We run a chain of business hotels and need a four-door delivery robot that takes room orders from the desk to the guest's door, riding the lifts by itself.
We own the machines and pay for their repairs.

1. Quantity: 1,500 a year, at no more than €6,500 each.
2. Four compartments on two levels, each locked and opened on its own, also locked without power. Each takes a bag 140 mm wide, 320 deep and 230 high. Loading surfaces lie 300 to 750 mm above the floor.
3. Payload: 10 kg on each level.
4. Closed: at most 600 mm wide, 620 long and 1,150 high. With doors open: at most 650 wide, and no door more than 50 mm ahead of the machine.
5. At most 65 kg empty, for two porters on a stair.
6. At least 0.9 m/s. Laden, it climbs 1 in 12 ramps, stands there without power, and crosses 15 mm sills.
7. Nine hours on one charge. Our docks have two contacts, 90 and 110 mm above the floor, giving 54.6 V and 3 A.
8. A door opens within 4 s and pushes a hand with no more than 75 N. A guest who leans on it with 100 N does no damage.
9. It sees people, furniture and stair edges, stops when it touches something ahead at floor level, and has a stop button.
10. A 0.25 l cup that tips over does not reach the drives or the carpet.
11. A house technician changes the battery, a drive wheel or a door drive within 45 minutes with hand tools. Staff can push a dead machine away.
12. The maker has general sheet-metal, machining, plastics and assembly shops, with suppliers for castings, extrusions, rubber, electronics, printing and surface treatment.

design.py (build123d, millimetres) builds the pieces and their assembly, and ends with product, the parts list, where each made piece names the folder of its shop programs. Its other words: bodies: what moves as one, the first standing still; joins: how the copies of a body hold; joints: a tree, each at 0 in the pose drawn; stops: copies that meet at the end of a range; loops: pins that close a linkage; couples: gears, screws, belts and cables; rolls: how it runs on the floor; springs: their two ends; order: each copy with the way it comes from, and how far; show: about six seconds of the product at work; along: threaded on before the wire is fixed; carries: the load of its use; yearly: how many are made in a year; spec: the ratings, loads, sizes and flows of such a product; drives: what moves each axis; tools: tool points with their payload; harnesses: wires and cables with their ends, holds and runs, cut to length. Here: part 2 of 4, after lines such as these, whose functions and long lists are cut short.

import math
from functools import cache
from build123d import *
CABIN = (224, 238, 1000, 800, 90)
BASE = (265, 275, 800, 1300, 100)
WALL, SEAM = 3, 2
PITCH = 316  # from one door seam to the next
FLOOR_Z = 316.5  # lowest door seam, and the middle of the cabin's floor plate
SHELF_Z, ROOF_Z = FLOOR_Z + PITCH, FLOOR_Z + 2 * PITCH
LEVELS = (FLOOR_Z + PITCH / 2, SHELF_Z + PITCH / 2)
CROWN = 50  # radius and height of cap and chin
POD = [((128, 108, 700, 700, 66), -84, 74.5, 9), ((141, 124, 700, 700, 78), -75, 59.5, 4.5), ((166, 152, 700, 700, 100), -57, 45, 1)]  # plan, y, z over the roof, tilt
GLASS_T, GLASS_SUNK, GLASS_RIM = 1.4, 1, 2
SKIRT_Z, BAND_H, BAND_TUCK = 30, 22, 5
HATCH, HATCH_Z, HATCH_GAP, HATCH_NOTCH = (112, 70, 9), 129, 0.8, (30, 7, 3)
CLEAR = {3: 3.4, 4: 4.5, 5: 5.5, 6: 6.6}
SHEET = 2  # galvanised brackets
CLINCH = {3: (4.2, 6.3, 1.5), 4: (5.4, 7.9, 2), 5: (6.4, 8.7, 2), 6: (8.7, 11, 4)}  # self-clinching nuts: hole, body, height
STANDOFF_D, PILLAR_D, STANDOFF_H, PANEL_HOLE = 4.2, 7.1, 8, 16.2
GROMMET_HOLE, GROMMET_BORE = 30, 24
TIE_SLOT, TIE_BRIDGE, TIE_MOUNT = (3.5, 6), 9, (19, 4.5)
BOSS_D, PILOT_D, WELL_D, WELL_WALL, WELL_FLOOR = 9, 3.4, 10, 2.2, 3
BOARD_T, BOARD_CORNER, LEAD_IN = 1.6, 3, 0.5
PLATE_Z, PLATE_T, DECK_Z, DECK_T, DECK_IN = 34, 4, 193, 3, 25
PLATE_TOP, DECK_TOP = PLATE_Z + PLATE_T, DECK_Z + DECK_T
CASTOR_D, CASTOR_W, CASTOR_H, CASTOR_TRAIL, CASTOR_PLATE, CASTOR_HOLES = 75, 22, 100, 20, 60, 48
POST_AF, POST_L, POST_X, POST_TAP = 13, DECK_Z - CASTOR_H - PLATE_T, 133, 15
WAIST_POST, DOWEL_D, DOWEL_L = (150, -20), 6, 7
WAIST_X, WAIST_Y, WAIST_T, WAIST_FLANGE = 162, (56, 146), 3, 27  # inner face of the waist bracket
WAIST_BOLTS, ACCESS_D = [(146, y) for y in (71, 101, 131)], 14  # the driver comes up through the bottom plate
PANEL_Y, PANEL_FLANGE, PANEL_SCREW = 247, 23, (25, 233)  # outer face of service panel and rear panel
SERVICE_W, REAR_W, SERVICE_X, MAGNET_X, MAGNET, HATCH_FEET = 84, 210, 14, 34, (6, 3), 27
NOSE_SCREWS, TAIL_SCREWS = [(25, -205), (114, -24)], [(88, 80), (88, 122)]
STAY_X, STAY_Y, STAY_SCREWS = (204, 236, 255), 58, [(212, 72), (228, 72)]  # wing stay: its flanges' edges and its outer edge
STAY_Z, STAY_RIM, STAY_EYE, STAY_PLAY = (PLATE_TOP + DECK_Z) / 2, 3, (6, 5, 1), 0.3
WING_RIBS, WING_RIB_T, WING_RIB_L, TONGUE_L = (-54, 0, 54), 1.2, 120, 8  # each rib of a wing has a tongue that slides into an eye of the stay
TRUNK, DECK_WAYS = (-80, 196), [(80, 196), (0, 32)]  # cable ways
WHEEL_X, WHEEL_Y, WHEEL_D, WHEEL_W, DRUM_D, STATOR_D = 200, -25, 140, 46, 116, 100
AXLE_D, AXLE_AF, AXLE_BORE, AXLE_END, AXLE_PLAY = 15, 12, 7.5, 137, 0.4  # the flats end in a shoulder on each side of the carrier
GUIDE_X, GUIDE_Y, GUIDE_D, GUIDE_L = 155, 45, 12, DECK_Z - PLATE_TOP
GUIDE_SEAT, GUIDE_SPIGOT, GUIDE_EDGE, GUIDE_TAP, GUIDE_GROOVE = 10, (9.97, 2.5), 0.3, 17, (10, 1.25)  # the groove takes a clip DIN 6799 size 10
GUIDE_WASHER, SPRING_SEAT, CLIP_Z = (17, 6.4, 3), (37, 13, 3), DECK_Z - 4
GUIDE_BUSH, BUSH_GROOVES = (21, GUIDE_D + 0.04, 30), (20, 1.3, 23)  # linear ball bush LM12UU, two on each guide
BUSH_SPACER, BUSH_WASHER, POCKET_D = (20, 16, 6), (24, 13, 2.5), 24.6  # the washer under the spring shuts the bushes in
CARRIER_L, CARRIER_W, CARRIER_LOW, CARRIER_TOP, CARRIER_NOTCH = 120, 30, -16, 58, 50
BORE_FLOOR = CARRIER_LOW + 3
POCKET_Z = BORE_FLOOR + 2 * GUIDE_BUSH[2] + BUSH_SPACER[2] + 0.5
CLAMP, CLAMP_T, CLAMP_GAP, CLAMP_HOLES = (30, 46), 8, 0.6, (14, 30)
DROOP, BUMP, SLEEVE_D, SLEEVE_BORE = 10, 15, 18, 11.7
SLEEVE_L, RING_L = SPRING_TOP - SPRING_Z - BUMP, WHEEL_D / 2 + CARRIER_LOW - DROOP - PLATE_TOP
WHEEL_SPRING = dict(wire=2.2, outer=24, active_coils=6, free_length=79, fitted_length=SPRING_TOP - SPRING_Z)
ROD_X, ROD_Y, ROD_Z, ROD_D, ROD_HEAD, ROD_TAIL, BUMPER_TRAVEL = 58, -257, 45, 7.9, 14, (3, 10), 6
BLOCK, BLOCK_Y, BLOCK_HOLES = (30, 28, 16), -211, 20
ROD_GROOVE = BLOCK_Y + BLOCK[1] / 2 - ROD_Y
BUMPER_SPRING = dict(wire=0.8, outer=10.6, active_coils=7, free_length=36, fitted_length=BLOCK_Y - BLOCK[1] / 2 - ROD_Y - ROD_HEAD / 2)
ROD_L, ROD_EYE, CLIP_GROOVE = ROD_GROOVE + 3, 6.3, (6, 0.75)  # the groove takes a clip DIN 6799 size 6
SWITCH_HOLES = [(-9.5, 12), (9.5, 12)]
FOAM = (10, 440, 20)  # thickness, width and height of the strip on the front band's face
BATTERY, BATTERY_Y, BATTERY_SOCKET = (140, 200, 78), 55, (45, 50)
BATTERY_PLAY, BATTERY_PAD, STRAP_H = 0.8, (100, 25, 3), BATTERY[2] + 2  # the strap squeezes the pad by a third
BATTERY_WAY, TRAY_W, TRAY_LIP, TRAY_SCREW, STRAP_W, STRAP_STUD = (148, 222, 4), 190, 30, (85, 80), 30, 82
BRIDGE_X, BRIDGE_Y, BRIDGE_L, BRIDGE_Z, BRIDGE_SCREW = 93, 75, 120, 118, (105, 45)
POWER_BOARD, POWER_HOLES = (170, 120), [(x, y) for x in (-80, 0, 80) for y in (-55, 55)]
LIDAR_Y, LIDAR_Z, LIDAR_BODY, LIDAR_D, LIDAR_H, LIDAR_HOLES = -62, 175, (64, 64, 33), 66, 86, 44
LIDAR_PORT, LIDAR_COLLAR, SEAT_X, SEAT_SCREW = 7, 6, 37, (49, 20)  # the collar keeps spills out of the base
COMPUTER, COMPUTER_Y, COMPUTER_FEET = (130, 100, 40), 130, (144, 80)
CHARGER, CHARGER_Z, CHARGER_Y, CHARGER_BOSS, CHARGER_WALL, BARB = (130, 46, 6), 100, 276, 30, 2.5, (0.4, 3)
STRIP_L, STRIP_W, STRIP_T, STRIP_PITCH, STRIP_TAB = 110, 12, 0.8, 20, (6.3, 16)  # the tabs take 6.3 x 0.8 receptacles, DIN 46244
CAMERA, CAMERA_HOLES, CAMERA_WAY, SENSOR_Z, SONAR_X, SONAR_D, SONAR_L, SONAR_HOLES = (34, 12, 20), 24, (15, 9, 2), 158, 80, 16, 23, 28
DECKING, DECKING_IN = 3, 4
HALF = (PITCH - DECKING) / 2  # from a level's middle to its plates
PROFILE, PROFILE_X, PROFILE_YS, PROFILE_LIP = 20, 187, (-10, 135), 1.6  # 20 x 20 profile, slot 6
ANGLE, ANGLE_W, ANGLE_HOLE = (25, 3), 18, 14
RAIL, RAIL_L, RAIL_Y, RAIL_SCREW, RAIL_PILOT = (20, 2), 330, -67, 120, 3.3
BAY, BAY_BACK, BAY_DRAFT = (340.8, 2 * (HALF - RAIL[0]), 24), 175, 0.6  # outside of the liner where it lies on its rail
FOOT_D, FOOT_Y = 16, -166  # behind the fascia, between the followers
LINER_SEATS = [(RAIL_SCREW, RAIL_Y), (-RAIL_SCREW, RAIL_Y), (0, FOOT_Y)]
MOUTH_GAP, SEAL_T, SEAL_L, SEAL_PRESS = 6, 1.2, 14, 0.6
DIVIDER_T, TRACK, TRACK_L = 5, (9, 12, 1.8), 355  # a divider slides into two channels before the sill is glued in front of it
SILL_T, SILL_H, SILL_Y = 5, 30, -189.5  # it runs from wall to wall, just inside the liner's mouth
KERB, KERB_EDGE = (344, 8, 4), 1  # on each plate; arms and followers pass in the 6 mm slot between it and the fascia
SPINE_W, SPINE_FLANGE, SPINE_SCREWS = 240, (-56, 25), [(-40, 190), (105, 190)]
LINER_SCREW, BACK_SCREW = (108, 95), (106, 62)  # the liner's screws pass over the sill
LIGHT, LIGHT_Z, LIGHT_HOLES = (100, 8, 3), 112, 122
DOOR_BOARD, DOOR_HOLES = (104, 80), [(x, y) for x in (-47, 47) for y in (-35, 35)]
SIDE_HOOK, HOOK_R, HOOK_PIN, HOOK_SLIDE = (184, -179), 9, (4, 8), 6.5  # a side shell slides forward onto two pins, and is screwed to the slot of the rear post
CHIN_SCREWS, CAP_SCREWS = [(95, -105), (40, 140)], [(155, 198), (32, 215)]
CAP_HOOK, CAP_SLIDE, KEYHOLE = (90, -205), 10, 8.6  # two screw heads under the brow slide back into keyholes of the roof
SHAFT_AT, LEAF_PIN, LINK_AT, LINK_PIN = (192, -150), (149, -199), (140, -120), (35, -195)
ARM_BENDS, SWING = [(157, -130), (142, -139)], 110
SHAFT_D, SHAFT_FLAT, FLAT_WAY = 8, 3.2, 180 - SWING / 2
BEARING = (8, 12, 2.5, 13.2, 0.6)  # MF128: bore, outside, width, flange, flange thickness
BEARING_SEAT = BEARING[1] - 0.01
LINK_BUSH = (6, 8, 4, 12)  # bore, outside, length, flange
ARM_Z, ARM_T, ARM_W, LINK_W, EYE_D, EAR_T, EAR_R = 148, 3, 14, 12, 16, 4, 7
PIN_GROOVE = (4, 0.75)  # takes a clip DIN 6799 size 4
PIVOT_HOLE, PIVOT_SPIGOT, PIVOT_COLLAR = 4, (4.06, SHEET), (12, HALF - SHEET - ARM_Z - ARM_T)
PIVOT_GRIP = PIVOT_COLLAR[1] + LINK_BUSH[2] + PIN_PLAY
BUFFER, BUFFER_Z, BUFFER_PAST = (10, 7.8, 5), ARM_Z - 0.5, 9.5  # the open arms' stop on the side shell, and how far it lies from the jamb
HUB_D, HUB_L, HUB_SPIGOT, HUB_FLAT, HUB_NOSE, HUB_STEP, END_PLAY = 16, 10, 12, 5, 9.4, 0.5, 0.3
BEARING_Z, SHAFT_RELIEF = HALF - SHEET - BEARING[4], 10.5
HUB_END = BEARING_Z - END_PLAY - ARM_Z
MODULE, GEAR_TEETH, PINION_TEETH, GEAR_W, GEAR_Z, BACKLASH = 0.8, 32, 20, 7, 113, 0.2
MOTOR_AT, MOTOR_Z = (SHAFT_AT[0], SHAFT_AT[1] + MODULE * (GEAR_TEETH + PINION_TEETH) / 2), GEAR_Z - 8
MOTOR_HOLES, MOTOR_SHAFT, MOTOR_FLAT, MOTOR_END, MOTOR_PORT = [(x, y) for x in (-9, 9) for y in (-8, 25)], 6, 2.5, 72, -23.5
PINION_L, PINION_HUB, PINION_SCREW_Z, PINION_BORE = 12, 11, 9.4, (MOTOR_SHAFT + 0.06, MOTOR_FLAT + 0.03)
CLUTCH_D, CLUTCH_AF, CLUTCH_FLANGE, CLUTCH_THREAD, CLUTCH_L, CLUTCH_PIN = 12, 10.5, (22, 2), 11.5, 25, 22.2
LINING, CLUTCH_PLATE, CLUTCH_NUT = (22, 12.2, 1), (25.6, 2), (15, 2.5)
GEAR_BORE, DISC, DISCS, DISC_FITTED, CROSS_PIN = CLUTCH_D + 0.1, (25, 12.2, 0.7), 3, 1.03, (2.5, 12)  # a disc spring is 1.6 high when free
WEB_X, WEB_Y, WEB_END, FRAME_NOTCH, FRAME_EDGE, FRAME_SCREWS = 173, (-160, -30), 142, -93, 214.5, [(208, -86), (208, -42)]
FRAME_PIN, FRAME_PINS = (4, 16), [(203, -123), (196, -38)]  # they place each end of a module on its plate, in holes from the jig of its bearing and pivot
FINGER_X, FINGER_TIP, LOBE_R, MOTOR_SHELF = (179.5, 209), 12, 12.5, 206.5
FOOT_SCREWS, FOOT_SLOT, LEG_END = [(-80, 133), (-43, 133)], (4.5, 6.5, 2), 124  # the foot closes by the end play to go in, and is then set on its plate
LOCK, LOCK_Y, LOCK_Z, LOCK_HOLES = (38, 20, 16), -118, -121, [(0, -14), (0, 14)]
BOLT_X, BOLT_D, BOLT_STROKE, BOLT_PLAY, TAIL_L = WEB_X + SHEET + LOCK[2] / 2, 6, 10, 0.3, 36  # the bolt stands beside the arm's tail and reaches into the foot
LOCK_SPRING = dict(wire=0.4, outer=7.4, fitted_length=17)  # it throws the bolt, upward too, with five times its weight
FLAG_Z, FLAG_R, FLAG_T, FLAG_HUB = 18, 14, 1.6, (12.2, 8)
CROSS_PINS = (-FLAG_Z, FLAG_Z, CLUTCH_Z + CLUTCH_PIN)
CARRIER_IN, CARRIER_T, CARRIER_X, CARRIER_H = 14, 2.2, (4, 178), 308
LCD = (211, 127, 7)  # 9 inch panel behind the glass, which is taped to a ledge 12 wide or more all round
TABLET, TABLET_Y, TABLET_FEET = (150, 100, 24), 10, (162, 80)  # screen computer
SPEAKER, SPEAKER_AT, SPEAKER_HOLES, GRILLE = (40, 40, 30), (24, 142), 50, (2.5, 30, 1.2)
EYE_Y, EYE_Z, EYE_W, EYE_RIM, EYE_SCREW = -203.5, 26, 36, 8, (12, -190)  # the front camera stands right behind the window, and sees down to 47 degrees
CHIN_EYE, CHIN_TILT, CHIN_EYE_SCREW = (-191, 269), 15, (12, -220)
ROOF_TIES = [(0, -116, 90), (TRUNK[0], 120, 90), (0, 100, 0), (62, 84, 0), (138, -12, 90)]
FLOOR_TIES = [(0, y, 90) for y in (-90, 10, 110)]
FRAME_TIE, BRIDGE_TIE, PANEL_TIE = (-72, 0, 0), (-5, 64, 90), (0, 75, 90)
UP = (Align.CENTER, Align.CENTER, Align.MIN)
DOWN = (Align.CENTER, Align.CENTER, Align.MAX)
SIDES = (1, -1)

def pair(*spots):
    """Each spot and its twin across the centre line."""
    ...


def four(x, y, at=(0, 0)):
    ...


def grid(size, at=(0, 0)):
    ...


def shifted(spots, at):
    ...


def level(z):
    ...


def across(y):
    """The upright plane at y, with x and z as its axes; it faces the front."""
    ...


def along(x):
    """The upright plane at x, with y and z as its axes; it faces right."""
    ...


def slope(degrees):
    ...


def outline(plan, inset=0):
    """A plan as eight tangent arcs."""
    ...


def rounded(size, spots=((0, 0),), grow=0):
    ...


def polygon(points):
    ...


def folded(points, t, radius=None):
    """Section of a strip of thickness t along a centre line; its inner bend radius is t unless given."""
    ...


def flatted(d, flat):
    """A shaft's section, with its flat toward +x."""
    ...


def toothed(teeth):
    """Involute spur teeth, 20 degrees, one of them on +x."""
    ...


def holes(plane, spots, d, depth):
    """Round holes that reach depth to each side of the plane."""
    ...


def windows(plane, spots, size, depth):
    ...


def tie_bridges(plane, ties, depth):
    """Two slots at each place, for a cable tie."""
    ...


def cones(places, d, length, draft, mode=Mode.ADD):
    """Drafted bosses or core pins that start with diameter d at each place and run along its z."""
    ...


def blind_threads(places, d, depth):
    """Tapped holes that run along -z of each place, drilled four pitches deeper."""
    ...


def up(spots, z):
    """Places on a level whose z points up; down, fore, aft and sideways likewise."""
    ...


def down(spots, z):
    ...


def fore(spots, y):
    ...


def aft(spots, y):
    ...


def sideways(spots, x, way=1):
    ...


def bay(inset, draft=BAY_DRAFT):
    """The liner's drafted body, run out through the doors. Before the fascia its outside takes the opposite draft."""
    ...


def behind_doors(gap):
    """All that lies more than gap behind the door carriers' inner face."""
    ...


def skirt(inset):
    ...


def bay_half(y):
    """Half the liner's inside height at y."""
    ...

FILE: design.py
STRAP_LEG, TRAY_WALL = ((size + SHEET) / 2 + BATTERY_PLAY for size in BATTERY[:2])


@cache
def make_battery_tray():
    with BuildPart() as tray:
        extrude(Plane.YZ * folded([(-TRAY_WALL, TRAY_LIP), (-TRAY_WALL, -SHEET / 2), (TRAY_WALL, -SHEET / 2), (TRAY_WALL, TRAY_LIP)], SHEET), BATTERY[0] / 2, both=True)
        extrude(rounded((TRAY_W, BATTERY[1] - 10, 6)), -SHEET)
        holes(level(0), four(*TRAY_SCREW), CLEAR[4], SHEET)
        holes(level(0), pair((STRAP_STUD, 0)), 4, SHEET)
    return tray.part


def hat(leg, brim, low, high):
    """Section of a hat-shaped bracket."""
    return Plane.XZ * folded([(-brim, low), (-leg, low), (-leg, high), (leg, high), (leg, low), (brim, low)], SHEET)


@cache
def make_battery_strap():
    with BuildPart() as strap:
        extrude(hat(STRAP_LEG, STRAP_STUD + 7, SHEET / 2, STRAP_H + SHEET / 2), STRAP_W / 2, both=True)
        holes(level(0), pair((STRAP_STUD, 0)), CLEAR[4], SHEET)
    return strap.part


@cache
def make_board_bridge():
    top = BRIDGE_Z - PLATE_TOP + SHEET / 2
    with BuildPart() as bridge:
        extrude(hat(BRIDGE_X, BRIDGE_SCREW[0] + 8, SHEET / 2, top), BRIDGE_L / 2, both=True)
        holes(level(0), four(*BRIDGE_SCREW), CLINCH[4][0], SHEET)
        holes(level(top), POWER_HOLES, STANDOFF_D, SHEET)
        windows(level(top), pair((40, 0)), (50, 80, 10), SHEET)
        tie_bridges(along(0), [BRIDGE_TIE], BRIDGE_X + SHEET)
    return bridge.part


@cache
def make_lidar_seat():
    brim = DECK_Z - LIDAR_Z - SHEET / 2
    with BuildPart() as seat:
        extrude(hat(SEAT_X, SEAT_SCREW[0] + 8, brim, -SHEET / 2), LIDAR_BODY[1] / 2 - 2, both=True)
        holes(level(0), grid((LIDAR_HOLES, LIDAR_HOLES)), CLEAR[3], SHEET)
        holes(level(brim), four(*SEAT_SCREW), CLEAR[4], SHEET)
    return seat.part


def end_panel(width):
    """A channel that stands between bottom plate and deck; its outer face lies on y = 0."""
    low, high = PLATE_TOP + SHEET / 2, DECK_Z - SHEET / 2
    extrude(Plane.YZ * folded([(-PANEL_FLANGE, low), (-SHEET / 2, low), (-SHEET / 2, high), (-PANEL_FLANGE, high)], SHEET), width / 2, both=True)
    holes(level(0), pair((PANEL_SCREW[0], PANEL_SCREW[1] - PANEL_Y)), CLINCH[4][0], DECK_Z)


@cache
def make_service_panel():
    with BuildPart() as panel:
        end_panel(SERVICE_W)
        holes(across(0), pair((SERVICE_X, HATCH_Z)), PANEL_HOLE, SHEET)
        tie_bridges(across(0), [PANEL_TIE], SHEET)
    return panel.part


@cache
def make_rear_panel():
    with BuildPart() as panel:
        end_panel(REAR_W)
        holes(across(0), pair(*TAIL_SCREWS), CLINCH[4][0], SHEET)
        holes(across(0), pair((CHARGER_BOSS, CHARGER_Z)), CLEAR[4], SHEET)
        holes(across(0), pair((CAMERA_HOLES / 2, SENSOR_Z)), CLEAR[3], SHEET)
        holes(across(0), pair(*shifted(pair((SONAR_HOLES / 2, 0)), (SONAR_X, SENSOR_Z))), CLINCH[3][0], SHEET)
        windows(across(0), [(0, SENSOR_Z), *pair((SONAR_X, SENSOR_Z))], CAMERA_WAY, SHEET)
        windows(across(0), [(2 - STRIP_L / 2, CHARGER_Z)], (18, 36, 4), SHEET)
    return panel.part


@cache
def make_wing_stay():
    """A channel between bottom plate and deck, with a blade that reaches out to the rear base shell's wing."""
    (inner, outer, edge), end = STAY_X, DECK_Z - STAY_Z - SHEET / 2
    with BuildPart() as stay:
        extrude(along(inner) * folded([(PANEL_FLANGE, -end), (SHEET / 2, -end), (SHEET / 2, end), (PANEL_FLANGE, end)], SHEET), outer - inner)
        extrude(Plane.XZ * rounded((edge - inner, 2 * (WING_RIBS[-1] + 7), 3), [((edge + inner) / 2, 0)]), -SHEET)
        windows(across(0), [(edge - STAY_RIM - STAY_EYE[0] / 2, z) for z in WING_RIBS], STAY_EYE, SHEET)
        holes(level(0), shifted(STAY_SCREWS, (0, -STAY_Y)), CLINCH[4][0], DECK_Z)
    return stay.part


@cache
def make_waist_bracket():
    low, top, middle = DECK_TOP + WAIST_T / 2, FLOOR_Z - DECKING / 2 - WAIST_T / 2, sum(WAIST_Y) / 2
    with BuildPart() as bracket:
        extrude(Plane.XZ * folded([(-WAIST_FLANGE, low), (WAIST_T / 2, low), (WAIST_T / 2, top), (-WAIST_FLANGE, top)], WAIST_T), WAIST_Y[1] - middle, both=True)
        for z in (low, top):
            holes(level(z), shifted(WAIST_BOLTS, (-WAIST_X, -middle)), CLINCH[6][0], WAIST_T)
    return bracket.part


PROFILES = pair(*[(PROFILE_X, y) for y in PROFILE_YS])
ANGLES = [Location((x, y + e * PROFILE / 2, SHELF_Z - DECKING / 2), 90 - 90 * e) for (x, y), e in zip(PROFILES, (1, 1, -1, -1))]
SPEAKER_SPOTS = pair(*shifted([(0, -SPEAKER_HOLES / 2), (0, SPEAKER_HOLES / 2)], SPEAKER_AT))


def decking(frames, spine):
    """A cabin plate with its cable way, and holes of these sizes for the door frames and the spine."""
    extrude(outline(CABIN, DECKING_IN), DECKING)
    for spots, d in (([TRUNK], GROMMET_HOLE), (pair(SHAFT_AT), SHAFT_RELIEF), (pair(*FRAME_PINS), FRAME_PIN[0]), (pair(*FRAME_SCREWS), frames), (SPINE_SCREWS, spine)):
        holes(level(0), spots, d, DECKING)


@cache
def make_floor_plate():
    with BuildPart() as plate:
        decking(CLINCH[4][0], CLINCH[4][0])
        for spots, d in ((PROFILES + pair(*WAIST_BOLTS), CLEAR[6]), (pair(WAIST_POST), DOWEL_D + 0.3), (LINER_SEATS, CLEAR[4]), (pair(*CHIN_SCREWS), CLINCH[4][0]),
                         (pair(SIDE_HOOK), HOOK_PIN[0]), (pair(CHIN_EYE_SCREW), 3)):
            holes(level(0), spots, d, DECKING)
        tie_bridges(level(0), FLOOR_TIES, DECKING)
    return plate.part


@cache
def make_shelf_plate():
    with BuildPart() as plate:
        decking(CLEAR[4], CLEAR[4])
        windows(level(0), PROFILES, (PROFILE + 0.8, PROFILE + 0.8, 1.5), DECKING)
        holes(level(0), LINER_SEATS, CLEAR[4], DECKING)
        holes(level(0), [tuple((at * Pos(0, ANGLE_HOLE)).position)[:2] for at in ANGLES], CLEAR[5], DECKING)
    return plate.part


@cache
def make_roof_plate():
    with BuildPart() as plate:
        decking(CLINCH[4][0], CLEAR[4])
        for spots, d in ((PROFILES, CLEAR[6]), (pair(SIDE_HOOK), HOOK_PIN[0]), (pair(*CAP_SCREWS), CLEAR[4]),
                         (grid(TABLET_FEET, (0, TABLET_Y)) + SPEAKER_SPOTS + pair(EYE_SCREW), 3)):
            holes(level(0), spots, d, DECKING)
        windows(level(0), shifted(pair(CAP_HOOK), (0, -CAP_SLIDE / 2)), (CLEAR[4], CAP_SLIDE + CLEAR[4] + 1, 2), DECKING)
        windows(level(0), shifted(pair(CAP_HOOK), (0, -CAP_SLIDE)), (KEYHOLE, KEYHOLE + 1, 1.5), DECKING)
        tie_bridges(level(0), ROOF_TIES, DECKING)
    return plate.part


@cache
def make_spine_panel():
    end, (start, flange) = HALF - SHEET / 2, SPINE_FLANGE
    with BuildPart() as spine:
        extrude(along(start) * folded([(flange, -end), (SHEET / 2, -end), (SHEET / 2, end), (flange, end)], SHEET), SPINE_W / 2 - start)
        extrude(Plane.XZ * rounded((SPINE_W, 2 * HALF - 16, 6)), -SHEET)
        holes(level(end), shifted(SPINE_SCREWS, (0, -BAY_BACK)), CLINCH[4][0], SHEET)
        holes(level(-end), shifted(SPINE_SCREWS, (0, -BAY_BACK)), CLEAR[4], SHEET)
        for spots, d in ((four(*LINER_SCREW), CLINCH[4][0]), (four(*BACK_SCREW), PILLAR_D), (DOOR_HOLES + pair((LIGHT_HOLES / 2, LIGHT_Z)), STANDOFF_D)):
            holes(across(0), spots, d, SHEET)
        windows(across(0), [(0, LIGHT_Z)], [size + 0.6 for size in LIGHT], SHEET)
    return spine.part


@cache
def make_camera_bracket():
    eye = EYE_Z - DECKING / 2
    with BuildPart() as bracket:
        extrude(Plane.YZ * folded([(SHEET / 2, eye + EYE_RIM), (SHEET / 2, SHEET / 2), (EYE_SCREW[1] - EYE_Y + 7, SHEET / 2)], SHEET), EYE_W / 2, both=True)
        holes(level(0), pair((EYE_SCREW[0], EYE_SCREW[1] - EYE_Y)), CLEAR[3], SHEET)
        holes(across(0), pair((CAMERA_HOLES / 2, eye)), CLEAR[3], SHEET)
        windows(across(0), [(0, eye)], CAMERA_WAY, SHEET)
    return bracket.part


CHIN_CAMERA = Location((0, *CHIN_EYE), (90 + CHIN_TILT, 0, 0))


@cache
def make_chin_bracket():
    top = FLOOR_Z - (DECKING + SHEET) / 2
    _, y, z = (CHIN_CAMERA * Pos(0, -EYE_RIM, -SHEET / 2)).position
    with BuildPart() as bracket:
        extrude(Plane.YZ * folded([(y, z), (y - (top - z) * slope(CHIN_TILT), top), (CHIN_EYE_SCREW[1] - 6, top)], SHEET), EYE_W / 2, both=True)
        holes(level(top), pair(CHIN_EYE_SCREW), CLEAR[3], SHEET)
        holes(Plane(CHIN_CAMERA), pair((CAMERA_HOLES / 2, 0)), CLEAR[3], 2 * SHEET)
        windows(Plane(CHIN_CAMERA), [(0, 0)], CAMERA_WAY, 2 * SHEET)
    return bracket.part


LOCK_AT = sideways([(LOCK_Y, LOCK_Z)], WEB_X + SHEET)[0]
SWITCHES = [Location((WEB_X + SHEET, SHAFT_AT[1], e * FLAG_Z), (0, 90, 0)) for e in SIDES]


def leg_screws(e):
    """Where the head (e = 1) or the foot (e = -1) is screwed to the frame's web."""
    return [(y, e * z) for y, z in FOOT_SCREWS]


@cache
def make_door_frame():
    """A web with a shelf for the motor."""
    (front, rear), web, shelf, low = WEB_Y, WEB_X + SHEET / 2, MOTOR_Z + SHEET / 2, MOTOR_Z - 3 * SHEET
    with BuildPart() as frame:
        extrude(along(WEB_X) * polygon([(front, -WEB_END), (rear, -WEB_END), (rear, WEB_END), (FRAME_NOTCH, WEB_END), (FRAME_NOTCH, low), (front, low)]), SHEET)
        extrude(across(FRAME_NOTCH - 4) * folded([(web, low - 5), (web, shelf), (MOTOR_SHELF, shelf)], SHEET), FRAME_NOTCH - 4 - SHAFT_AT[1] - SHAFT_D + 1)
        holes(level(shelf), shifted(MOTOR_HOLES, MOTOR_AT), CLEAR[3], SHEET)
        holes(level(shelf), [MOTOR_AT], 10.6, SHEET)  # the motor shifts in its holes to set the mesh
        for at in SWITCHES:
            holes(Plane(at), SWITCH_HOLES, CLINCH[3][0], SHEET)
        holes(Plane(LOCK_AT), LOCK_HOLES, CLINCH[3][0], SHEET)
        holes(along(WEB_X), leg_screws(1) + leg_screws(-1), CLINCH[4][0], SHEET)
        tie_bridges(along(WEB_X), [FRAME_TIE], SHEET)
    return frame.part


def door_end(e):
    """An angle whose flange has a finger for the shaft's bearing, and a lobe for a follower's pivot."""
    leg, end, (inner, outer), (x, y) = WEB_X + 1.5 * SHEET, e * (HALF - SHEET / 2), FINGER_X, LINK_AT
    tip, root, flare = SHAFT_AT[1] - FINGER_TIP, FRAME_NOTCH + FINGER_TIP, FRAME_NOTCH - 4 - y
    with BuildPart() as angle:
        extrude(across(WEB_Y[1]) * folded([(FRAME_EDGE, end), (leg, end), (leg, e * LEG_END)], SHEET), WEB_Y[1] - FRAME_NOTCH)
        with BuildSketch(level(end)):
            add(rounded((outer - inner, root - tip, FINGER_TIP), [((inner + outer) / 2, (root + tip) / 2)]))
            add(polygon([(x, y - LOBE_R), (WEB_X, y - flare), (SHAFT_AT[0], y - flare), (SHAFT_AT[0], y + flare), (WEB_X, y + flare), (x, y + LOBE_R)]))
            with Locations(LINK_AT):
                Circle(LOBE_R)
        extrude(amount=SHEET / 2, both=True)
        for spots, d in (([SHAFT_AT], BEARING_SEAT), ([LINK_AT], PIVOT_HOLE), (FRAME_PINS, FRAME_PIN[0]), (FRAME_SCREWS, CLEAR[4])):
            holes(level(end), spots, d, SHEET)
    return angle.part


@cache
def make_door_head():
    with BuildPart() as angle:
        add(door_end(1))
        holes(level(HALF), shifted(MOTOR_HOLES, MOTOR_AT), 6.2, SHEET)  # for the driver
        holes(along(WEB_X), leg_screws(1), CLEAR[4], 2 * SHEET)
    return angle.part


@cache
def make_door_foot():
    with BuildPart() as angle:
        add(door_end(-1))
        holes(level(-HALF), [(BOLT_X, LOCK_Y)], CLEAR[BOLT_D], SHEET)
        windows(along(WEB_X), leg_screws(-1), FOOT_SLOT, 2 * SHEET)
    return angle.part


def clutch_section(play=0):
    """The clutch hub's thread with its two flats."""
    with BuildSketch() as sketch:
        Circle((CLUTCH_D + play) / 2)
        Rectangle(CLUTCH_AF + play, 2 * CLUTCH_D, mode=Mode.INTERSECT)
    return sketch.sketch


@cache
def make_pressure_plate():
    with BuildPart() as plate:
        Cylinder(CLUTCH_PLATE[0] / 2, CLUTCH_PLATE[1], align=UP)
        extrude(clutch_section(0.2), CLUTCH_PLATE[1], mode=Mode.SUBTRACT)
    return plate.part


@cache
def make_door_arm():
    path = shifted([SHAFT_AT, *ARM_BENDS, LEAF_PIN], (-SHAFT_AT[0], -SHAFT_AT[1]))
    with BuildPart() as arm:
        with BuildSketch():
            add(folded(path, ARM_W, 6))
            add(rounded((2 * (SHAFT_AT[0] - BOLT_X - BOLT_PLAY) - BOLT_D, TAIL_L, 2), [(0, TAIL_L / 2)]))
            Circle(HUB_D / 2 + 2.5)
            with Locations(path[-1]):
                Circle(ARM_W / 2 + 0.5)
            add(flatted(HUB_SPIGOT + 0.1, HUB_FLAT + 0.03), rotation=FLAT_WAY, mode=Mode.SUBTRACT)
        extrude(amount=ARM_T)
        holes(level(0), path[-1:], LINK_BUSH[1], ARM_T)
    return arm.part


@cache
def make_follower():
    span = math.dist(LINK_AT, LINK_PIN)
    with BuildPart() as link:
        with BuildSketch():
            Rectangle(span, LINK_W, align=(Align.MIN, Align.CENTER))
            with Locations((0, 0), (span, 0)):
                Circle(EYE_D / 2)
        extrude(amount=ARM_T)
        holes(level(0), [(0, 0), (span, 0)], LINK_BUSH[1], ARM_T)
    return link.part


@cache
def make_charging_strip():
    end, face = (STRIP_L - STRIP_T) / 2, STRIP_T / 2
    edge, catch = STRIP_TAB[0] / 2, -CHARGER_WALL - 0.2
    with BuildPart() as strip:
        extrude(Plane.XZ * folded([(-end, -STRIP_TAB[1]), (-end, face), (end, face), (end, -STRIP_TAB[1])], STRIP_T), STRIP_TAB[0] / 2, both=True)
        extrude(rounded((STRIP_L - 6, STRIP_W, 2)), STRIP_T)
        for s in SIDES:  # barbs that catch behind the block's wall
            extrude(along(s * end) * polygon([(-edge, catch - BARB[1]), (edge, catch - BARB[1]), (edge + BARB[0], catch), (-edge - BARB[0], catch)]), face, both=True)
    return strip.part


# ======== Profiles, machined and sintered pieces

def profile_section():
    """20 x 20 profile with four 6 mm T-slots, as the corners of its outline."""
    h, lip = PROFILE / 2, PROFILE / 2 - PROFILE_LIP
    half = [(4, 2.7), (6.8, 5.5), (lip, 5.5), (lip, 3.1), (h, 3.1), (h, h - 1)]
    side = [(x, -y) for x, y in half[::-1]] + half
    return [(x * c - y * s, x * s + y * c) for c, s in ((1, 0), (0, 1), (-1, 0), (0, -1)) for x, y in side]


PROFILE_L = 2 * PITCH - DECKING


@cache
def make_cabin_post():
    with BuildPart() as post:
        extrude(polygon(profile_section()), PROFILE_L)
        holes(level(0), [(0, 0)], 5, PROFILE_L)
        for z in (0, PROFILE_L):
            holes(level(z), [(0, 0)], 6, POST_TAP + 2)
    return post.part


@cache
def make_shelf_angle():
    leg, t = ANGLE
    with BuildPart() as angle:
        extrude(Plane.YZ * polygon([(0, 0), (leg, 0), (leg, t), (t, t), (t, leg), (0, leg)]), ANGLE_W / 2, both=True)
        holes(level(0), [(0, ANGLE_HOLE)], CLINCH[5][0], t)
        holes(across(0), [(0, ANGLE_HOLE)], CLEAR[5], t)
    return angle.part


@cache
def make_liner_rail():
    size, wall = RAIL
    with BuildPart() as rail:
        with BuildSketch(Plane.YZ):
            Rectangle(size, size)
            Rectangle(size - 2 * wall, size - 2 * wall, mode=Mode.SUBTRACT)
        extrude(amount=RAIL_L / 2, both=True)
        holes(level(-size / 2), pair((RAIL_SCREW, 0)), RAIL_PILOT, wall)
    return rail.part


@cache
def make_divider_track():
    width, height, wall = TRACK
    with BuildPart() as track:
        Box(TRACK_L, width, height, align=UP)
        with Locations((0, 0, wall)):
            Box(TRACK_L, width - 2 * wall, height, align=UP, mode=Mode.SUBTRACT)
    return track.part


@cache
def make_bay_sill():
    """A strip whose ends follow the liner's round corners, with a rib welded on that fills the gap under the divider's front."""
    half = bay_half(SILL_Y + SILL_T / 2)
    reach = SILL_Y + SILL_T / 2 + CABIN[1] - CARRIER_IN - MOUTH_GAP
    with BuildPart() as sill:
        with BuildSketch():
            add(rounded(BAY, [(0, half)], half - BAY[1] / 2))
            Rectangle(BAY[0], 2 * SILL_H, mode=Mode.INTERSECT)
        extrude(amount=SILL_T)
        Box(DIVIDER_T, SILL_H, reach, align=(Align.CENTER, Align.MIN, Align.MIN))
    return sill.part


@cache
def make_kerb():
    with BuildPart() as kerb:
        extrude(Plane.YZ * rounded((*KERB[1:], KERB_EDGE), [(0, KERB[2] / 2)]), KERB[0] / 2, both=True)
    return kerb.part


FOOT_H = HALF - WALL - bay_half(FOOT_Y - FOOT_D / 2)


def make_liner_foot():
    return tube(FOOT_D, PILOT_D, FOOT_H)


def hexagon(af):
    with BuildSketch() as sketch:
        RegularPolygon(af / 2, 6, major_radius=False)
    return sketch.sketch


@cache
def make_deck_post():
    with BuildPart() as post:
        extrude(hexagon(POST_AF), POST_L)
        blind_threads([Pos(0, 0, POST_L), Rot(180, 0, 0)], 6, POST_TAP)
    return post.part


WAIST_POST_L = FLOOR_Z - DECKING / 2 - DECK_TOP


@cache
def make_waist_post():
    with BuildPart() as post:
        extrude(hexagon(POST_AF), WAIST_POST_L)
        with Locations((0, 0, WAIST_POST_L)):
            Cylinder(DOWEL_D / 2, DOWEL_L, align=UP)
        chamfer(post.edges().group_by(Axis.Z)[-1], 2 * LEAD_IN)
        blind_threads([Rot(180, 0, 0)], 6, POST_TAP)
    return post.part


@cache
def make_guide():
    spigot, reach = GUIDE_SPIGOT
    with BuildPart() as guide:
        Cylinder(GUIDE_D / 2, GUIDE_L, align=UP)
        chamfer(guide.edges().filter_by(GeomType.CIRCLE), GUIDE_EDGE)
        with Locations((0, 0, -reach)):
            Cylinder(spigot / 2, GUIDE_L + 2 * reach, align=UP)
        tips = guide.edges().filter_by(GeomType.CIRCLE).group_by(Axis.Z)
        chamfer(tips[0] + tips[-1], LEAD_IN)
        with Locations((0, 0, CLIP_Z - PLATE_TOP)):
            add(tube(2 * GUIDE_D, *GUIDE_GROOVE), mode=Mode.SUBTRACT)
        blind_threads(up([(0, 0)], GUIDE_L + reach) + down([(0, 0)], -reach), 6, GUIDE_TAP)
    return guide.part


BORES = [(0, GUIDE_Y), (0, -GUIDE_Y)]


@cache
def make_wheel_carrier():
    seat = AXLE_AF / 2 - CLAMP_GAP
    with BuildPart() as carrier:
        with BuildSketch(level(CARRIER_LOW)):
            SlotOverall(CARRIER_L, CARRIER_W, rotation=90)
        extrude(amount=CARRIER_TOP - CARRIER_LOW)
        for width, floor in ((CARRIER_NOTCH, seat), (AXLE_D + 0.1, -AXLE_AF / 2)):
            with Locations((0, 0, floor)):
                Box(2 * CARRIER_W, width, CARRIER_L, align=UP, mode=Mode.SUBTRACT)
        for d, floor in ((BUSH_WASHER[1], CARRIER_LOW), (GUIDE_BUSH[0], BORE_FLOOR), (POCKET_D, POCKET_Z)):
            holes(level(CARRIER_TOP), BORES, d, CARRIER_TOP - floor)
        cones(up(BORES, POCKET_Z - LEAD_IN), GUIDE_BUSH[0], LEAD_IN, 45, Mode.SUBTRACT)
        holes(level(0), grid(CLAMP_HOLES), 5, CARRIER_TOP)
    return carrier.part


@cache
def make_bumper_block():
    with BuildPart() as block:
        Box(*BLOCK, align=UP)
        holes(across(0), [(0, ROD_Z - PLATE_TOP)], 8, BLOCK[1])
        holes(level(0), pair((BLOCK_HOLES / 2, 0)), CLEAR[4], BLOCK[2])
    return block.part


@cache
def make_bumper_rod():
    r, tail, root, flank = ROD_D / 2, ROD_TAIL[0] / 2, CLIP_GROOVE[0] / 2, ROD_GROOVE + CLIP_GROOVE[1]
    with BuildPart() as rod:
        extrude(hexagon(POST_AF), ROD_HEAD / 2, both=True)
        revolve(Plane.XZ * polygon([(0, 0), (r, 0), (r, ROD_GROOVE), (root, ROD_GROOVE), (root, flank), (r, flank), (r, ROD_L - LEAD_IN), (r - LEAD_IN, ROD_L),
                                    (tail, ROD_L), (tail, ROD_L + ROD_TAIL[1]), (0, ROD_L + ROD_TAIL[1])]), Axis.Z)
        holes(across(0), [(0, 0)], ROD_EYE, POST_AF)
    return rod.part


SHAFT_L = 2 * (ARM_Z + HUB_END + BEARING[2])


@cache
def make_door_shaft():
    with BuildPart() as shaft:
        Cylinder(SHAFT_D / 2, SHAFT_L)
        chamfer(shaft.edges().filter_by(GeomType.CIRCLE), LEAD_IN)
        with Locations((SHAFT_FLAT + SHAFT_D / 2, 0, 0)):
            Box(SHAFT_D, SHAFT_D, 2 * SHAFT_L, mode=Mode.SUBTRACT)
        holes(along(0), [(0, z) for z in CROSS_PINS], CROSS_PIN[0], SHAFT_D)
    return shaft.part

@cache
def make_arm_hub():
    with BuildPart() as hub:
        Cylinder(HUB_D / 2, HUB_L, align=DOWN)
        extrude(flatted(HUB_SPIGOT, HUB_FLAT), HUB_END - HUB_STEP)  # the flat clocks the arm to the set screw
        Cylinder(HUB_NOSE / 2, HUB_END, align=UP)
        Hole(SHAFT_D / 2)
        chamfer(hub.edges().group_by(Axis.Z)[0], LEAD_IN)
        holes(along(HUB_D / 2), [(0, -HUB_L / 2)], 4, HUB_D / 2)
    return hub.part


@cache
def make_clutch_hub():
    with BuildPart() as hub:
        Cylinder(CLUTCH_FLANGE[0] / 2, CLUTCH_FLANGE[1], align=DOWN)
        Cylinder(CLUTCH_D / 2, LINING[2] + GEAR_W, align=UP)  # the gear's journal
        extrude(clutch_section(), CLUTCH_L)  # M12 x 1 at its end
        Hole(SHAFT_D / 2)
        holes(along(0), [(0, CLUTCH_PIN)], CROSS_PIN[0], CLUTCH_D)
    return hub.part


def clip_end(grip):
    """Half section of a link pin's end, from the clip's groove at grip to its tip."""
    r, root, flank = LINK_BUSH[0] / 2, PIN_GROOVE[0] / 2, grip + PIN_GROOVE[1]
    return [(r, -grip), (root, -grip), (root, -flank), (r, -flank), (r, -grip - 1.6), (r - 0.4, -grip - 2), (0, -grip - 2)]


@cache
def make_pivot_pin():
    (spigot, reach), (collar, height) = PIVOT_SPIGOT, PIVOT_COLLAR
    with BuildPart() as pin:
        revolve(Plane.XZ * polygon([(0, 0), (LINK_BUSH[0] / 2, 0), *clip_end(PIVOT_GRIP)]), Axis.Z)
        Cylinder(collar / 2, height, align=DOWN)
        Cylinder(spigot / 2, reach, align=UP)
        chamfer(pin.edges().group_by(Axis.Z)[-1], 0.2)
    return pin.part


@cache
def make_door_gear():
    with BuildPart() as gear:
        extrude(toothed(GEAR_TEETH), GEAR_W)
        Hole(GEAR_BORE / 2)
    return gear.part


@cache
def make_pinion():
    with BuildPart() as pinion:
        extrude(toothed(PINION_TEETH), GEAR_W)
        Cylinder(PINION_HUB / 2, PINION_L, align=UP)
        extrude(flatted(*PINION_BORE), PINION_L, mode=Mode.SUBTRACT)
        holes(along(PINION_HUB / 2), [(0, PINION_SCREW_Z)], 3, PINION_HUB / 2)
    return pinion.part


@cache
def tube(outside, bore, length):
    with BuildPart() as piece:
        Cylinder(outside / 2, length, align=UP)
        Hole(bore / 2)
    return piece.part


def make_bush_spacer():
    return tube(*BUSH_SPACER)


def make_bump_sleeve():
    return tube(SLEEVE_D, SLEEVE_BORE, SLEEVE_L)


def make_droop_ring():
    return tube(SLEEVE_D, SLEEVE_BORE, RING_L)


def coil(wire, outer, fitted_length, **_):
    return tube(outer, outer - 2 * wire, fitted_length)


def make_wheel_spring():
    return coil(**WHEEL_SPRING)


def make_bumper_spring():
    return coil(**BUMPER_SPRING)


# ======== Bought units

MOUTHS = {"USB-A": (12.5, 5.1, 12), "USB-C": (8.4, 2.6, 6.5), "RJ45": (11.9, 6.9, 13), "Micro-Fit 2x2": (7, 7, 6), "JST XH 2": (7.4, 5.8, 5),
          "JST PH 4": (9.9, 4.6, 4.5), "JST PH 6": (13.9, 4.6, 4.5), "U.FL": (3, 3, 0.8)}  # width, height and depth of the standard sockets


def port(size, turn, along_side):
    """A socket's place on a case's front (turn 0), right side (90), rear (180) or left side (270); z points out."""
    return Rot(0, 0, turn) * fore([(along_side, size[2] / 2 - 2)], -size[turn % 180 == 0] / 2)[0]


COMPUTER_PORTS = {"supply": ("Micro-Fit 2x2", port(COMPUTER, 90, 22)), "camera": ("USB-A", port(COMPUTER, 90, -22)),
                  "lidar": ("USB-A", port(COMPUTER, 0, 0)), "network": ("RJ45", port(COMPUTER, 270, 0)), "floor camera": ("USB-A", port(COMPUTER, 180, 0))}
TABLET_PORTS = {"supply": ("JST XH 2", port(TABLET, 270, -20)), "network": ("RJ45", port(TABLET, 270, 15)), "camera": ("USB-A", port(TABLET, 0, 0)),
                "screen": ("USB-C", port(TABLET, 90, 15)), "sound": ("JST PH 4", port(TABLET, 180, 0)), "radio 1": ("U.FL", port(TABLET, 180, -60)), "radio 2": ("U.FL", port(TABLET, 180, 60))}


@cache
def make_wheel_stator():
    """Axle and slotted stator, with the built-in drive and brake, of the hub wheel; z points outboard."""
    inner = AXLE_END - WHEEL_X
    with BuildPart() as stator:
        with BuildSketch():
            Circle(STATOR_D / 2)
            with PolarLocations(STATOR_D / 2, 27):
                Rectangle(28, 3, mode=Mode.SUBTRACT)
        extrude(amount=10, both=True)
        with Locations((0, 0, -15.5)):
            add(tube(STATOR_D - 4, 46, 5.5))  # brake
        with Locations((0, 0, inner)):
            Cylinder(AXLE_D / 2, 20 - inner, align=UP)
            Cylinder(AXLE_BORE / 2, 48, align=UP, mode=Mode.SUBTRACT)
        with Locations(*up(pair((AXLE_AF, 0)), GUIDE_X - WHEEL_X)):
            Box(AXLE_AF, AXLE_D, CARRIER_W + AXLE_PLAY, mode=Mode.SUBTRACT)
    return stator.part


@cache
def make_wheel_rotor():
    r, gap = DRUM_D / 2, STATOR_D / 2 + 0.6
    with BuildPart() as rotor:
        revolve(Plane.XZ * polygon([(8, -23), (20, -23), (24, -20), (r, -20), (r, 20), (24, 20), (20, 23), (0, 23), (0, 21), (13, 21), (13, 20), (16, 20), (16, 11), (20, 11),
                                    (22, 16), (gap, 16), (gap, -16), (22, -16), (20, -11), (16, -11), (16, -20), (13, -20), (13, -21), (8, -21)]), Axis.Z)
        with PolarLocations(r - 4, 6):
            Cylinder(2.7, 43)  # cover screws
    return rotor.part


@cache
def make_tyre():
    with BuildPart() as tyre:
        with BuildSketch(Plane.XZ) as section:
            with Locations(((WHEEL_D + DRUM_D) / 4, 0)):
                Rectangle((WHEEL_D - DRUM_D) / 2, WHEEL_W)
            fillet(section.vertices().group_by(Axis.X)[-1], 6)
            with Locations(*[(WHEEL_D / 2, z) for z in (-12, -4, 4, 12)]):
                Rectangle(4, 2, mode=Mode.SUBTRACT)
        revolve(axis=Axis.Z)
    return tyre.part


CASTOR_AXLE = (0, -CASTOR_TRAIL, CASTOR_D / 2 - CASTOR_H)


@cache
def make_castor_plate():
    with BuildPart() as plate:
        extrude(rounded((CASTOR_PLATE, CASTOR_PLATE, 5)), -2)
        holes(level(0), grid((CASTOR_HOLES, CASTOR_HOLES)), 6.2, 2)
        revolve(Plane.XZ * polygon([(0, -2), (14.4, -2), (18.4, -5.9), (4, -5.9), (4, -12.1), (5.8, -12.1), (3.6, -14), (0, -14)]), Axis.Z)  # upper race and king pin
    return plate.part


@cache
def make_castor_fork():
    _, y, z = CASTOR_AXLE
    with BuildPart() as fork:
        extrude(Plane.XZ * folded([(-13.5, -CASTOR_H), (-13.5, -11), (13.5, -11), (13.5, -CASTOR_H)], 2, 3), CASTOR_D, both=True)
        with BuildSketch(Plane.YZ) as cheek:
            add(polygon([(20, -10), (-20, -10), (y - 11, z - 9), (y + 6, z - 9), (20, -18)]))
            fillet(cheek.vertices().group_by(Axis.Y)[0], 7)
        extrude(amount=CASTOR_D, both=True, mode=Mode.INTERSECT)
        with Locations((0, 0, -10)):
            Cone(20, 18.4, 4, align=UP)  # lower race
        holes(level(-10), [(0, 0)], 8.2, 6)
        with Locations(Location(CASTOR_AXLE, (0, 90, 0))):
            Cylinder(3, 37)
        for s in SIDES:
            extrude(along(s * 14.5) * Pos(*CASTOR_AXLE[1:]) * hexagon(10), s * 3.9)
    return fork.part


@cache
def make_castor_wheel():
    with BuildPart() as wheel:
        Cylinder(CASTOR_D / 2, CASTOR_W)
        fillet(wheel.edges().filter_by(GeomType.CIRCLE), 3.2)
        for s in SIDES:
            holes(level(s * CASTOR_W / 2), [(0, 0)], CASTOR_D - 14, 0.6)
            holes(level(s * CASTOR_W / 2), [(0, 0)], CASTOR_D - 20, 6)
        Cylinder(7.4, 24.6)
        Hole(3.1)
    return wheel.part


@cache
def make_door_motor():
    """Worm gearbox, motor and Hall encoder; the mounting face lies on z = 0."""
    with BuildPart() as motor:
        extrude(rounded((32, 46, 3), [(0, 8.5)]), -25)
        chamfer(motor.edges().filter_by(Plane.XY), 0.8)
        Cylinder(5, 0.8, align=UP)
        with Locations(*aft([(0, -12.5)], 31.5)):
            Cylinder(12.2, 31, align=UP)
            Cylinder(11, MOTOR_END - 31.5, align=UP)
        with Locations((0, MOTOR_END - 3, MOTOR_PORT)):
            Box(15, 6, 7)
        windows(across(MOTOR_END), [(0, MOTOR_PORT)], (*MOUTHS["JST PH 6"][:2], 0.5), MOUTHS["JST PH 6"][2])
        holes(level(0), [(0, 0)], MOTOR_SHAFT + 0.1, 22)
        holes(level(0), MOTOR_HOLES, 3, 5)
    return motor.part


@cache
def make_door_motor_shaft():
    with BuildPart() as shaft:
        extrude(level(3) * flatted(MOTOR_SHAFT, MOTOR_FLAT), 11)
        with Locations((0, 0, 3)):
            Cylinder(MOTOR_SHAFT / 2, 24.9, align=DOWN)
    return shaft.part


@cache
def make_lock_body():
    """The solenoid's frame; its bolt leaves along x."""
    length, _, height = LOCK
    with BuildPart() as body:
        Box(*LOCK, align=UP)
        extrude(rounded((8, 2 * LOCK_HOLES[1][1] + 8, 2)), 3)
        holes(level(0), LOCK_HOLES, CLEAR[3], 3)
        holes(along(0), [(0, height / 2)], BOLT_D + 0.1, length)
        holes(along(0), [(0, height / 2)], BOLT_D + 3.2, BOLT_STROKE)
        holes(along(-LOCK_SPRING["fitted_length"] / 2), [(0, height / 2)], LOCK_SPRING["outer"] + 0.4, LOCK_SPRING["fitted_length"] / 2)
    return body.part


@cache
def make_lock_bolt():
    """Bolt, armature, and the knob by which a fitter draws it when there is no power."""
    tip, knob, r = HALF + LOCK_Z - 2 * END_PLAY, -LOCK[0] / 2 - 6, BOLT_D / 2
    with BuildPart() as bolt:
        revolve(polygon([(tip, 0), (tip, r - 0.3), (tip - 0.3, r), (BOLT_STROKE, r), (BOLT_STROKE, r + 1.5), (0, r + 1.5), (0, r),
                         (knob, r), (knob, r + 2.5), (knob - 2, r + 2.5), (knob - 2, 0)]), Axis.X)
    return bolt.part


@cache
def make_bearing_outer_ring():
    _, outside, width, flange, lip = BEARING
    with BuildPart() as ring:
        Cylinder(outside / 2, width, align=UP)
        Cylinder(flange / 2, lip, align=UP)
        Hole(HUB_NOSE / 2 + 0.2)
    return ring.part


@cache
def bush(bore, outside, length, flange):
    with BuildPart() as piece:
        Cylinder(flange / 2, 1, align=UP)
        Cylinder(outside / 2, length - 1, align=DOWN)
        chamfer(piece.edges().group_by(Axis.Z)[0], 0.3)
        Hole(bore / 2 + 0.03)
    return piece.part


@cache
def make_guide_bush():
    root, width, span = BUSH_GROOVES
    with BuildPart() as piece:
        add(tube(*GUIDE_BUSH))
        with Locations(*[(0, 0, (GUIDE_BUSH[2] - width + e * (span - width)) / 2) for e in SIDES]):
            add(tube(2 * root, root, width), mode=Mode.SUBTRACT)
    return piece.part


@cache
def make_slot_switch():
    """The beam crosses the slot 7 over the origin."""
    with BuildPart() as switch:
        with Locations((0, -4, 0)):
            Box(12, 28, 9.5, align=(Align.CENTER, Align.MIN, Align.MIN))
        with Locations((0, -4, 2)):
            Box(5, 20, 10, align=(Align.CENTER, Align.MIN, Align.MIN), mode=Mode.SUBTRACT)
        extrude(rounded((26, 7, 3), [(0, SWITCH_HOLES[0][1])]), 2)
        with Locations(*SWITCH_HOLES):
            Cylinder(3.2, 3, align=UP)
        holes(level(0), SWITCH_HOLES, 3.2, 3)
    return switch.part


@cache
def make_bay_seal():
    with BuildPart() as seal:
        add(bay(-SEAL_T, -BAY_DRAFT))
        add(bay(0, -BAY_DRAFT), mode=Mode.SUBTRACT)
        split(bisect_by=across(-100))
        add(behind_doors(-SEAL_PRESS), mode=Mode.INTERSECT)
        add(behind_doors(SEAL_L), mode=Mode.SUBTRACT)
    return seal.part


@cache
def make_battery():
    with BuildPart() as battery:
        Box(*BATTERY, align=UP)
        fillet(battery.edges(), 4)
        extrude(across(BATTERY[1] / 2) * rounded((20, 12, 2), [BATTERY_SOCKET]), -4)  # XT60 socket
    return battery.part


@cache
def make_lidar():
    r, foot = LIDAR_D / 2, LIDAR_BODY[2]
    with BuildPart() as lidar:
        extrude(rounded((*LIDAR_BODY[:2], 8)), foot)
        revolve(Plane.XZ * polygon([(0, foot), (r, foot), (r, 54), (r - 3, 56), (r - 6, LIDAR_H - 6), (r - 5, LIDAR_H - 5), (r - 7, LIDAR_H), (0, LIDAR_H)]), Axis.Z)
        holes(level(0), grid((LIDAR_HOLES, LIDAR_HOLES)), 3, 6)
        windows(across(LIDAR_BODY[1] / 2), [(0, LIDAR_PORT)], (*MOUTHS["USB-C"][:2], 1.2), MOUTHS["USB-C"][2])
    return lidar.part


def finned_case(size, feet, hole, ports):
    """A fanless computer on two mounting rails, with its sockets."""
    with BuildPart() as case:
        extrude(rounded((*size[:2], 4)), size[2])
        with Locations((0, 0, size[2])):
            with GridLocations(8, 0, 13, 1):
                Box(5, size[1], 12, mode=Mode.SUBTRACT)
        extrude(rounded((feet[0] + 10, 14, 3), [(0, feet[1] / 2), (0, -feet[1] / 2)]), 3)
        holes(level(0), grid(feet), hole, 3)
        for kind, at in ports.values():
            windows(Plane(at), [(0, 0)], (*MOUTHS[kind][:2], 0.5), MOUTHS[kind][2])
    return case.part


@cache
def make_depth_camera():
    """A time-of-flight camera: its lens stands between two lamps."""
    with BuildPart() as camera:
        extrude(rounded((*CAMERA[:2], 4)), CAMERA[2])
        holes(level(CAMERA[2]), [(0, 0)], 8, 0.3)
        holes(level(CAMERA[2]), pair((8, 0)), 4, 0.3)
        holes(level(0), pair((CAMERA_HOLES / 2, 0)), 3, 6)
        windows(level(0), [(0, 0)], (*MOUTHS["USB-C"][:2], 1.2), MOUTHS["USB-C"][2])
    return camera.part


@cache
def make_sonar():
    with BuildPart() as sonar:
        extrude(rounded((SONAR_HOLES + 8, SONAR_D + 4, 4)), 3)
        Cylinder(SONAR_D / 2, SONAR_L, align=UP)
        holes(level(SONAR_L), [(0, 0)], SONAR_D - 3, 0.5)
        holes(level(0), pair((SONAR_HOLES / 2, 0)), 3.2, 3)
        windows(level(0), [(0, 0)], (*MOUTHS["JST PH 4"][:2], 0.5), MOUTHS["JST PH 4"][2])
    return sonar.part


@cache
def make_screen():
    with BuildPart() as screen:
        extrude(outline(POD[0][0], GLASS_RIM), GLASS_T)
        Box(LCD[0], LCD[1], LCD[2], align=DOWN)
        with Locations((0, 20, -LCD[2])):
            Box(50, 30, 7, align=DOWN)  # touch controller
        windows(along(25), [(20, -LCD[2] - 3.5)], (*MOUTHS["USB-C"][:2], 1.2), MOUTHS["USB-C"][2])
    return screen.part


@cache
def make_speaker():
    with BuildPart() as speaker:
        extrude(rounded((*SPEAKER[:2], 5)), SPEAKER[2])
        extrude(rounded((10, SPEAKER_HOLES + 8, 4)), 3)
        with Locations((0, 0, SPEAKER[2])):
            Cone(7, 17, 4, align=DOWN, mode=Mode.SUBTRACT)
        holes(level(0), [(0, SPEAKER_HOLES / 2), (0, -SPEAKER_HOLES / 2)], 3.2, 3)
    return speaker.part


@cache
def make_bay_light():
    with BuildPart() as light:
        extrude(rounded(LIGHT), 0.5 - SHEET - WALL)
        extrude(level(STANDOFF_H - SHEET) * rounded((LIGHT_HOLES + 8, 14, 3)), BOARD_T)
        extrude(rounded((LIGHT[0] + 8, 14, 2)), 9)
        holes(level(0), pair((LIGHT_HOLES / 2, 0)), 3.2, STANDOFF_H)
    return light.part


@cache
def film(size):
    with BuildPart() as piece:
        Box(*size, align=DOWN)
    return piece.part


PANEL_UNIT_L = 22


@cache
def panel_unit(collar, collar_h, recess, recess_h):
    """Body of a button or socket for a 16.2 hole."""
    with BuildPart() as body:
        Cylinder(collar / 2, collar_h, align=UP)
        chamfer(body.edges().group_by(Axis.Z)[-1], 0.8)
        Cylinder(8, 12, align=DOWN)
        Cylinder(7, PANEL_UNIT_L, align=DOWN)
        holes(level(collar_h), [(0, 0)], recess, recess_h)
    return body.part


@cache
def make_stop_head():
    with BuildPart() as knob:
        with Locations((0, 0, 8)):
            Cylinder(15, 11, align=UP)
        fillet(knob.edges().group_by(Axis.Z)[-1], 3)
        Cylinder(6.4, 8, align=UP)
    return knob.part


@cache
def make_tie_mount():
    """The bundle runs along x, over the bridge."""
    side, height = TIE_MOUNT
    with BuildPart() as mount:
        extrude(rounded((side, side, 2)), 1.2)
        Box(10, 4, height, align=UP)
        with Locations((0, 0, 1.2)):
            Box(6, 4, height - 2.3, align=UP, mode=Mode.SUBTRACT)
    return mount.part


@cache
def make_grommet():
    with BuildPart() as grommet:
        bore, hole, flange = GROMMET_BORE / 2, GROMMET_HOLE / 2, GROMMET_HOLE / 2 + 2.5
        revolve(Plane.XZ * polygon([(bore, -2), (flange, -2), (flange, 0), (hole, 0), (hole, DECKING), (flange, DECKING), (flange, DECKING + 2), (bore, DECKING + 2)]), Axis.Z)
    return grommet.part


# ======== Standard parts

HEADS = {"ISO7380": {3: (5.7, 1.65), 4: (7.6, 2.2), 5: (9.5, 2.75), 6: (10.5, 3.3)}, "ISO4762": {4: (7, 4), 5: (8.5, 5), 6: (10, 6)}, "ISO7045": {3: (5.6, 2.4)},
         "TAPPING": {2.9: (5.5, 2.4), 4.2: (8, 3.5)}}


@cache
def screw(name):
    """A screw by its standard's name; its head bears on z = 0."""
    standard, size = name.split()
    d, length = (float(v) for v in size.lstrip("M").split("x"))
    across_head, high = HEADS[standard][d]
    r, tapping = across_head / 2, standard == "TAPPING"
    tip = [(0, -length), (0.1 * d, -length), (d / 2, 0.8 * d - length)] if tapping else [(0, -length), (0.38 * d, -length), (d / 2, 0.12 * d - length)]
    top = [(r, 0.9 * high), (0.9 * r, high)] if standard == "ISO4762" else [(r, 0.2 * high), (0.85 * r, 0.6 * high), (0.5 * r, high)]
    with BuildPart() as piece:
        revolve(Plane.XZ * polygon([*tip, (d / 2, 0), (r, 0), *top, (0, high)]), Axis.Z)
        extrude(level(high) * hexagon(0.6 * d), -0.55 * high, mode=Mode.SUBTRACT)
    return piece.part


@cache
def set_screw(d, length):
    with BuildPart() as piece:
        Cylinder(d / 2, length, align=DOWN)
        chamfer(piece.edges().group_by(Axis.Z)[0], 0.12 * d)
        extrude(hexagon(d / 2), -0.4 * length, mode=Mode.SUBTRACT)
    return piece.part


@cache
def stud(d, length):
    with BuildPart() as piece:
        Cylinder(d / 2, length, align=UP)
        chamfer(piece.edges().group_by(Axis.Z)[-1], 0.12 * d)
    return piece.part


@cache
def hexagon_nut(d, af, height):
    with BuildPart() as nut:
        extrude(hexagon(af), height)
        Hole(d / 2)
    return nut.part


@cache
def grooved_pin(head_d, head_h, grip):
    with BuildPart() as pin:
        revolve(Plane.XZ * polygon([(0, head_h), (head_d / 2, head_h), (head_d / 2, 0), (LINK_BUSH[0] / 2, 0), *clip_end(grip)]), Axis.Z)
    return pin.part


@cache
def make_lock_nut():
    with BuildPart() as nut:
        extrude(hexagon(7), 3.2)
        with Locations((0, 0, 3.2)):
            Cone(3.3, 2.8, 1.8, align=UP)
        Hole(2)
    return nut.part


@cache
def make_disc_spring():
    outer, inner, t = DISC[0] / 2, DISC[1] / 2, DISC[2]
    with BuildPart() as disc:
        revolve(Plane.XZ * polygon([(outer, 0), (outer, t), (inner, DISC_FITTED), (inner, DISC_FITTED - t)]), Axis.Z)
    return disc.part


@cache
def spring_pin(d, length):
    with BuildPart() as pin:
        Cylinder(d / 2, length, align=DOWN)
        chamfer(pin.edges().filter_by(GeomType.CIRCLE), 0.5, 0.25)
        Hole(0.3 * d)
        with Locations((0, -d / 2, 0)):
            Box(0.3, d, length, align=DOWN, mode=Mode.SUBTRACT)
    return pin.part


@cache
def e_clip(groove, outside, t=0.7):
    with BuildPart() as clip:
        with BuildSketch():
            Circle(outside / 2)
            Circle(groove / 2, mode=Mode.SUBTRACT)
            Rectangle(outside, 0.6 * groove, align=(Align.MIN, Align.CENTER), mode=Mode.SUBTRACT)
        extrude(amount=t)
    return clip.part


@cache
def clinch_nut(d):
    shank, body, height = CLINCH[d]
    with BuildPart() as nut:
        Cylinder(body / 2, height, align=UP)
        Cylinder(shank / 2, 0.9, align=DOWN)
        Hole(d / 2)
    return nut.part


@cache
def make_hammer_nut():
    with BuildPart() as nut:
        Box(10, 5.8, 3.1, align=DOWN)
        chamfer(nut.edges().filter_by(Axis.Y).group_by(Axis.Z)[0], 1.2)
        Box(5.8, 5.8, 1.3, align=UP)
        Hole(2.5)
    return nut.part


@cache
def make_magnet():
    with BuildPart() as magnet:
        Cylinder(MAGNET[0] / 2, MAGNET[1], align=UP)
    return magnet.part


@cache
def make_door_buffer():
    with BuildPart() as buffer:
        Cone(BUFFER[1] / 2, BUFFER[0] / 2, BUFFER[2], align=DOWN)
        fillet(buffer.edges().group_by(Axis.Z)[0], 1.5)
    return buffer.part


@cache
def make_band_foam():
    thickness, width, height = FOAM
    with BuildPart() as foam:
        add(skirt(-thickness))
        add(skirt(0), mode=Mode.SUBTRACT)
        with Locations((0, -BASE[1], BAND_H / 2)):
            Box(width, BASE[1], height, mode=Mode.INTERSECT)
    return foam.part


@cache
def make_battery_pad():
    with BuildPart() as pad:
        Box(*BATTERY_PAD, align=DOWN)
    return pad.part


# ======== Circuit boards, bare

def bare_board(size, spots):
    with BuildPart() as board:
        extrude(rounded((*size, BOARD_CORNER)), BOARD_T)
        holes(level(0), spots, 3.2, BOARD_T)
    return board.part


@cache
def make_power_board():
    return bare_board(POWER_BOARD, POWER_HOLES)


@cache
def make_door_board():
    return bare_board(DOOR_BOARD, DOOR_HOLES)


# ======== Where each copy stands

def per(frames, places):
    return [frame * place for frame in frames for place in places]


def ends(spot, z, turn=0):
    """A place at the top of a door module and its twin at the bottom, each with its z pointing outward."""
    return [Location((*spot, z), turn), Location((*spot, -z), turn) * Rot(180, 0, 0)]


def bay_floor(y):
    """A place on the middle line of a liner's sloping floor."""
    return Location((0, y, -bay_half(y)), (BAY_DRAFT, 0, 0))


HALF_TURN, FLIP = Rot(0, 0, 180), Rot(0, 180, 0)
FLOOR_TOP, ROOF_TOP, CAP_TOP = FLOOR_Z + DECKING / 2, ROOF_Z + DECKING / 2, ROOF_Z + CROWN
FLOOR_UNDER, ROOF_UNDER = FLOOR_Z - DECKING / 2, ROOF_Z - DECKING / 2
WHEELS = {"right": Pos(GUIDE_X, WHEEL_Y, WHEEL_D / 2), "left": Pos(-GUIDE_X, WHEEL_Y, WHEEL_D / 2) * HALF_TURN}
BAYS = [Pos(0, 0, z) for z in LEVELS]
DOORS = {f"{tier} {hand}": at * turn for tier, at in zip(("lower", "upper"), BAYS) for hand, turn in (("right", Pos()), ("left", FLIP))}
FLANKS = [Pos(0, 0, SHELF_Z), Pos(0, 0, SHELF_Z) * FLIP]
STAYS = [Pos(0, STAY_Y, STAY_Z), Pos(0, STAY_Y, STAY_Z) * FLIP]
HUBS = per(WHEELS.values(), sideways([(0, 0)], WHEEL_X - GUIDE_X))
RODS = aft(pair((ROD_X, ROD_Z)), ROD_Y)
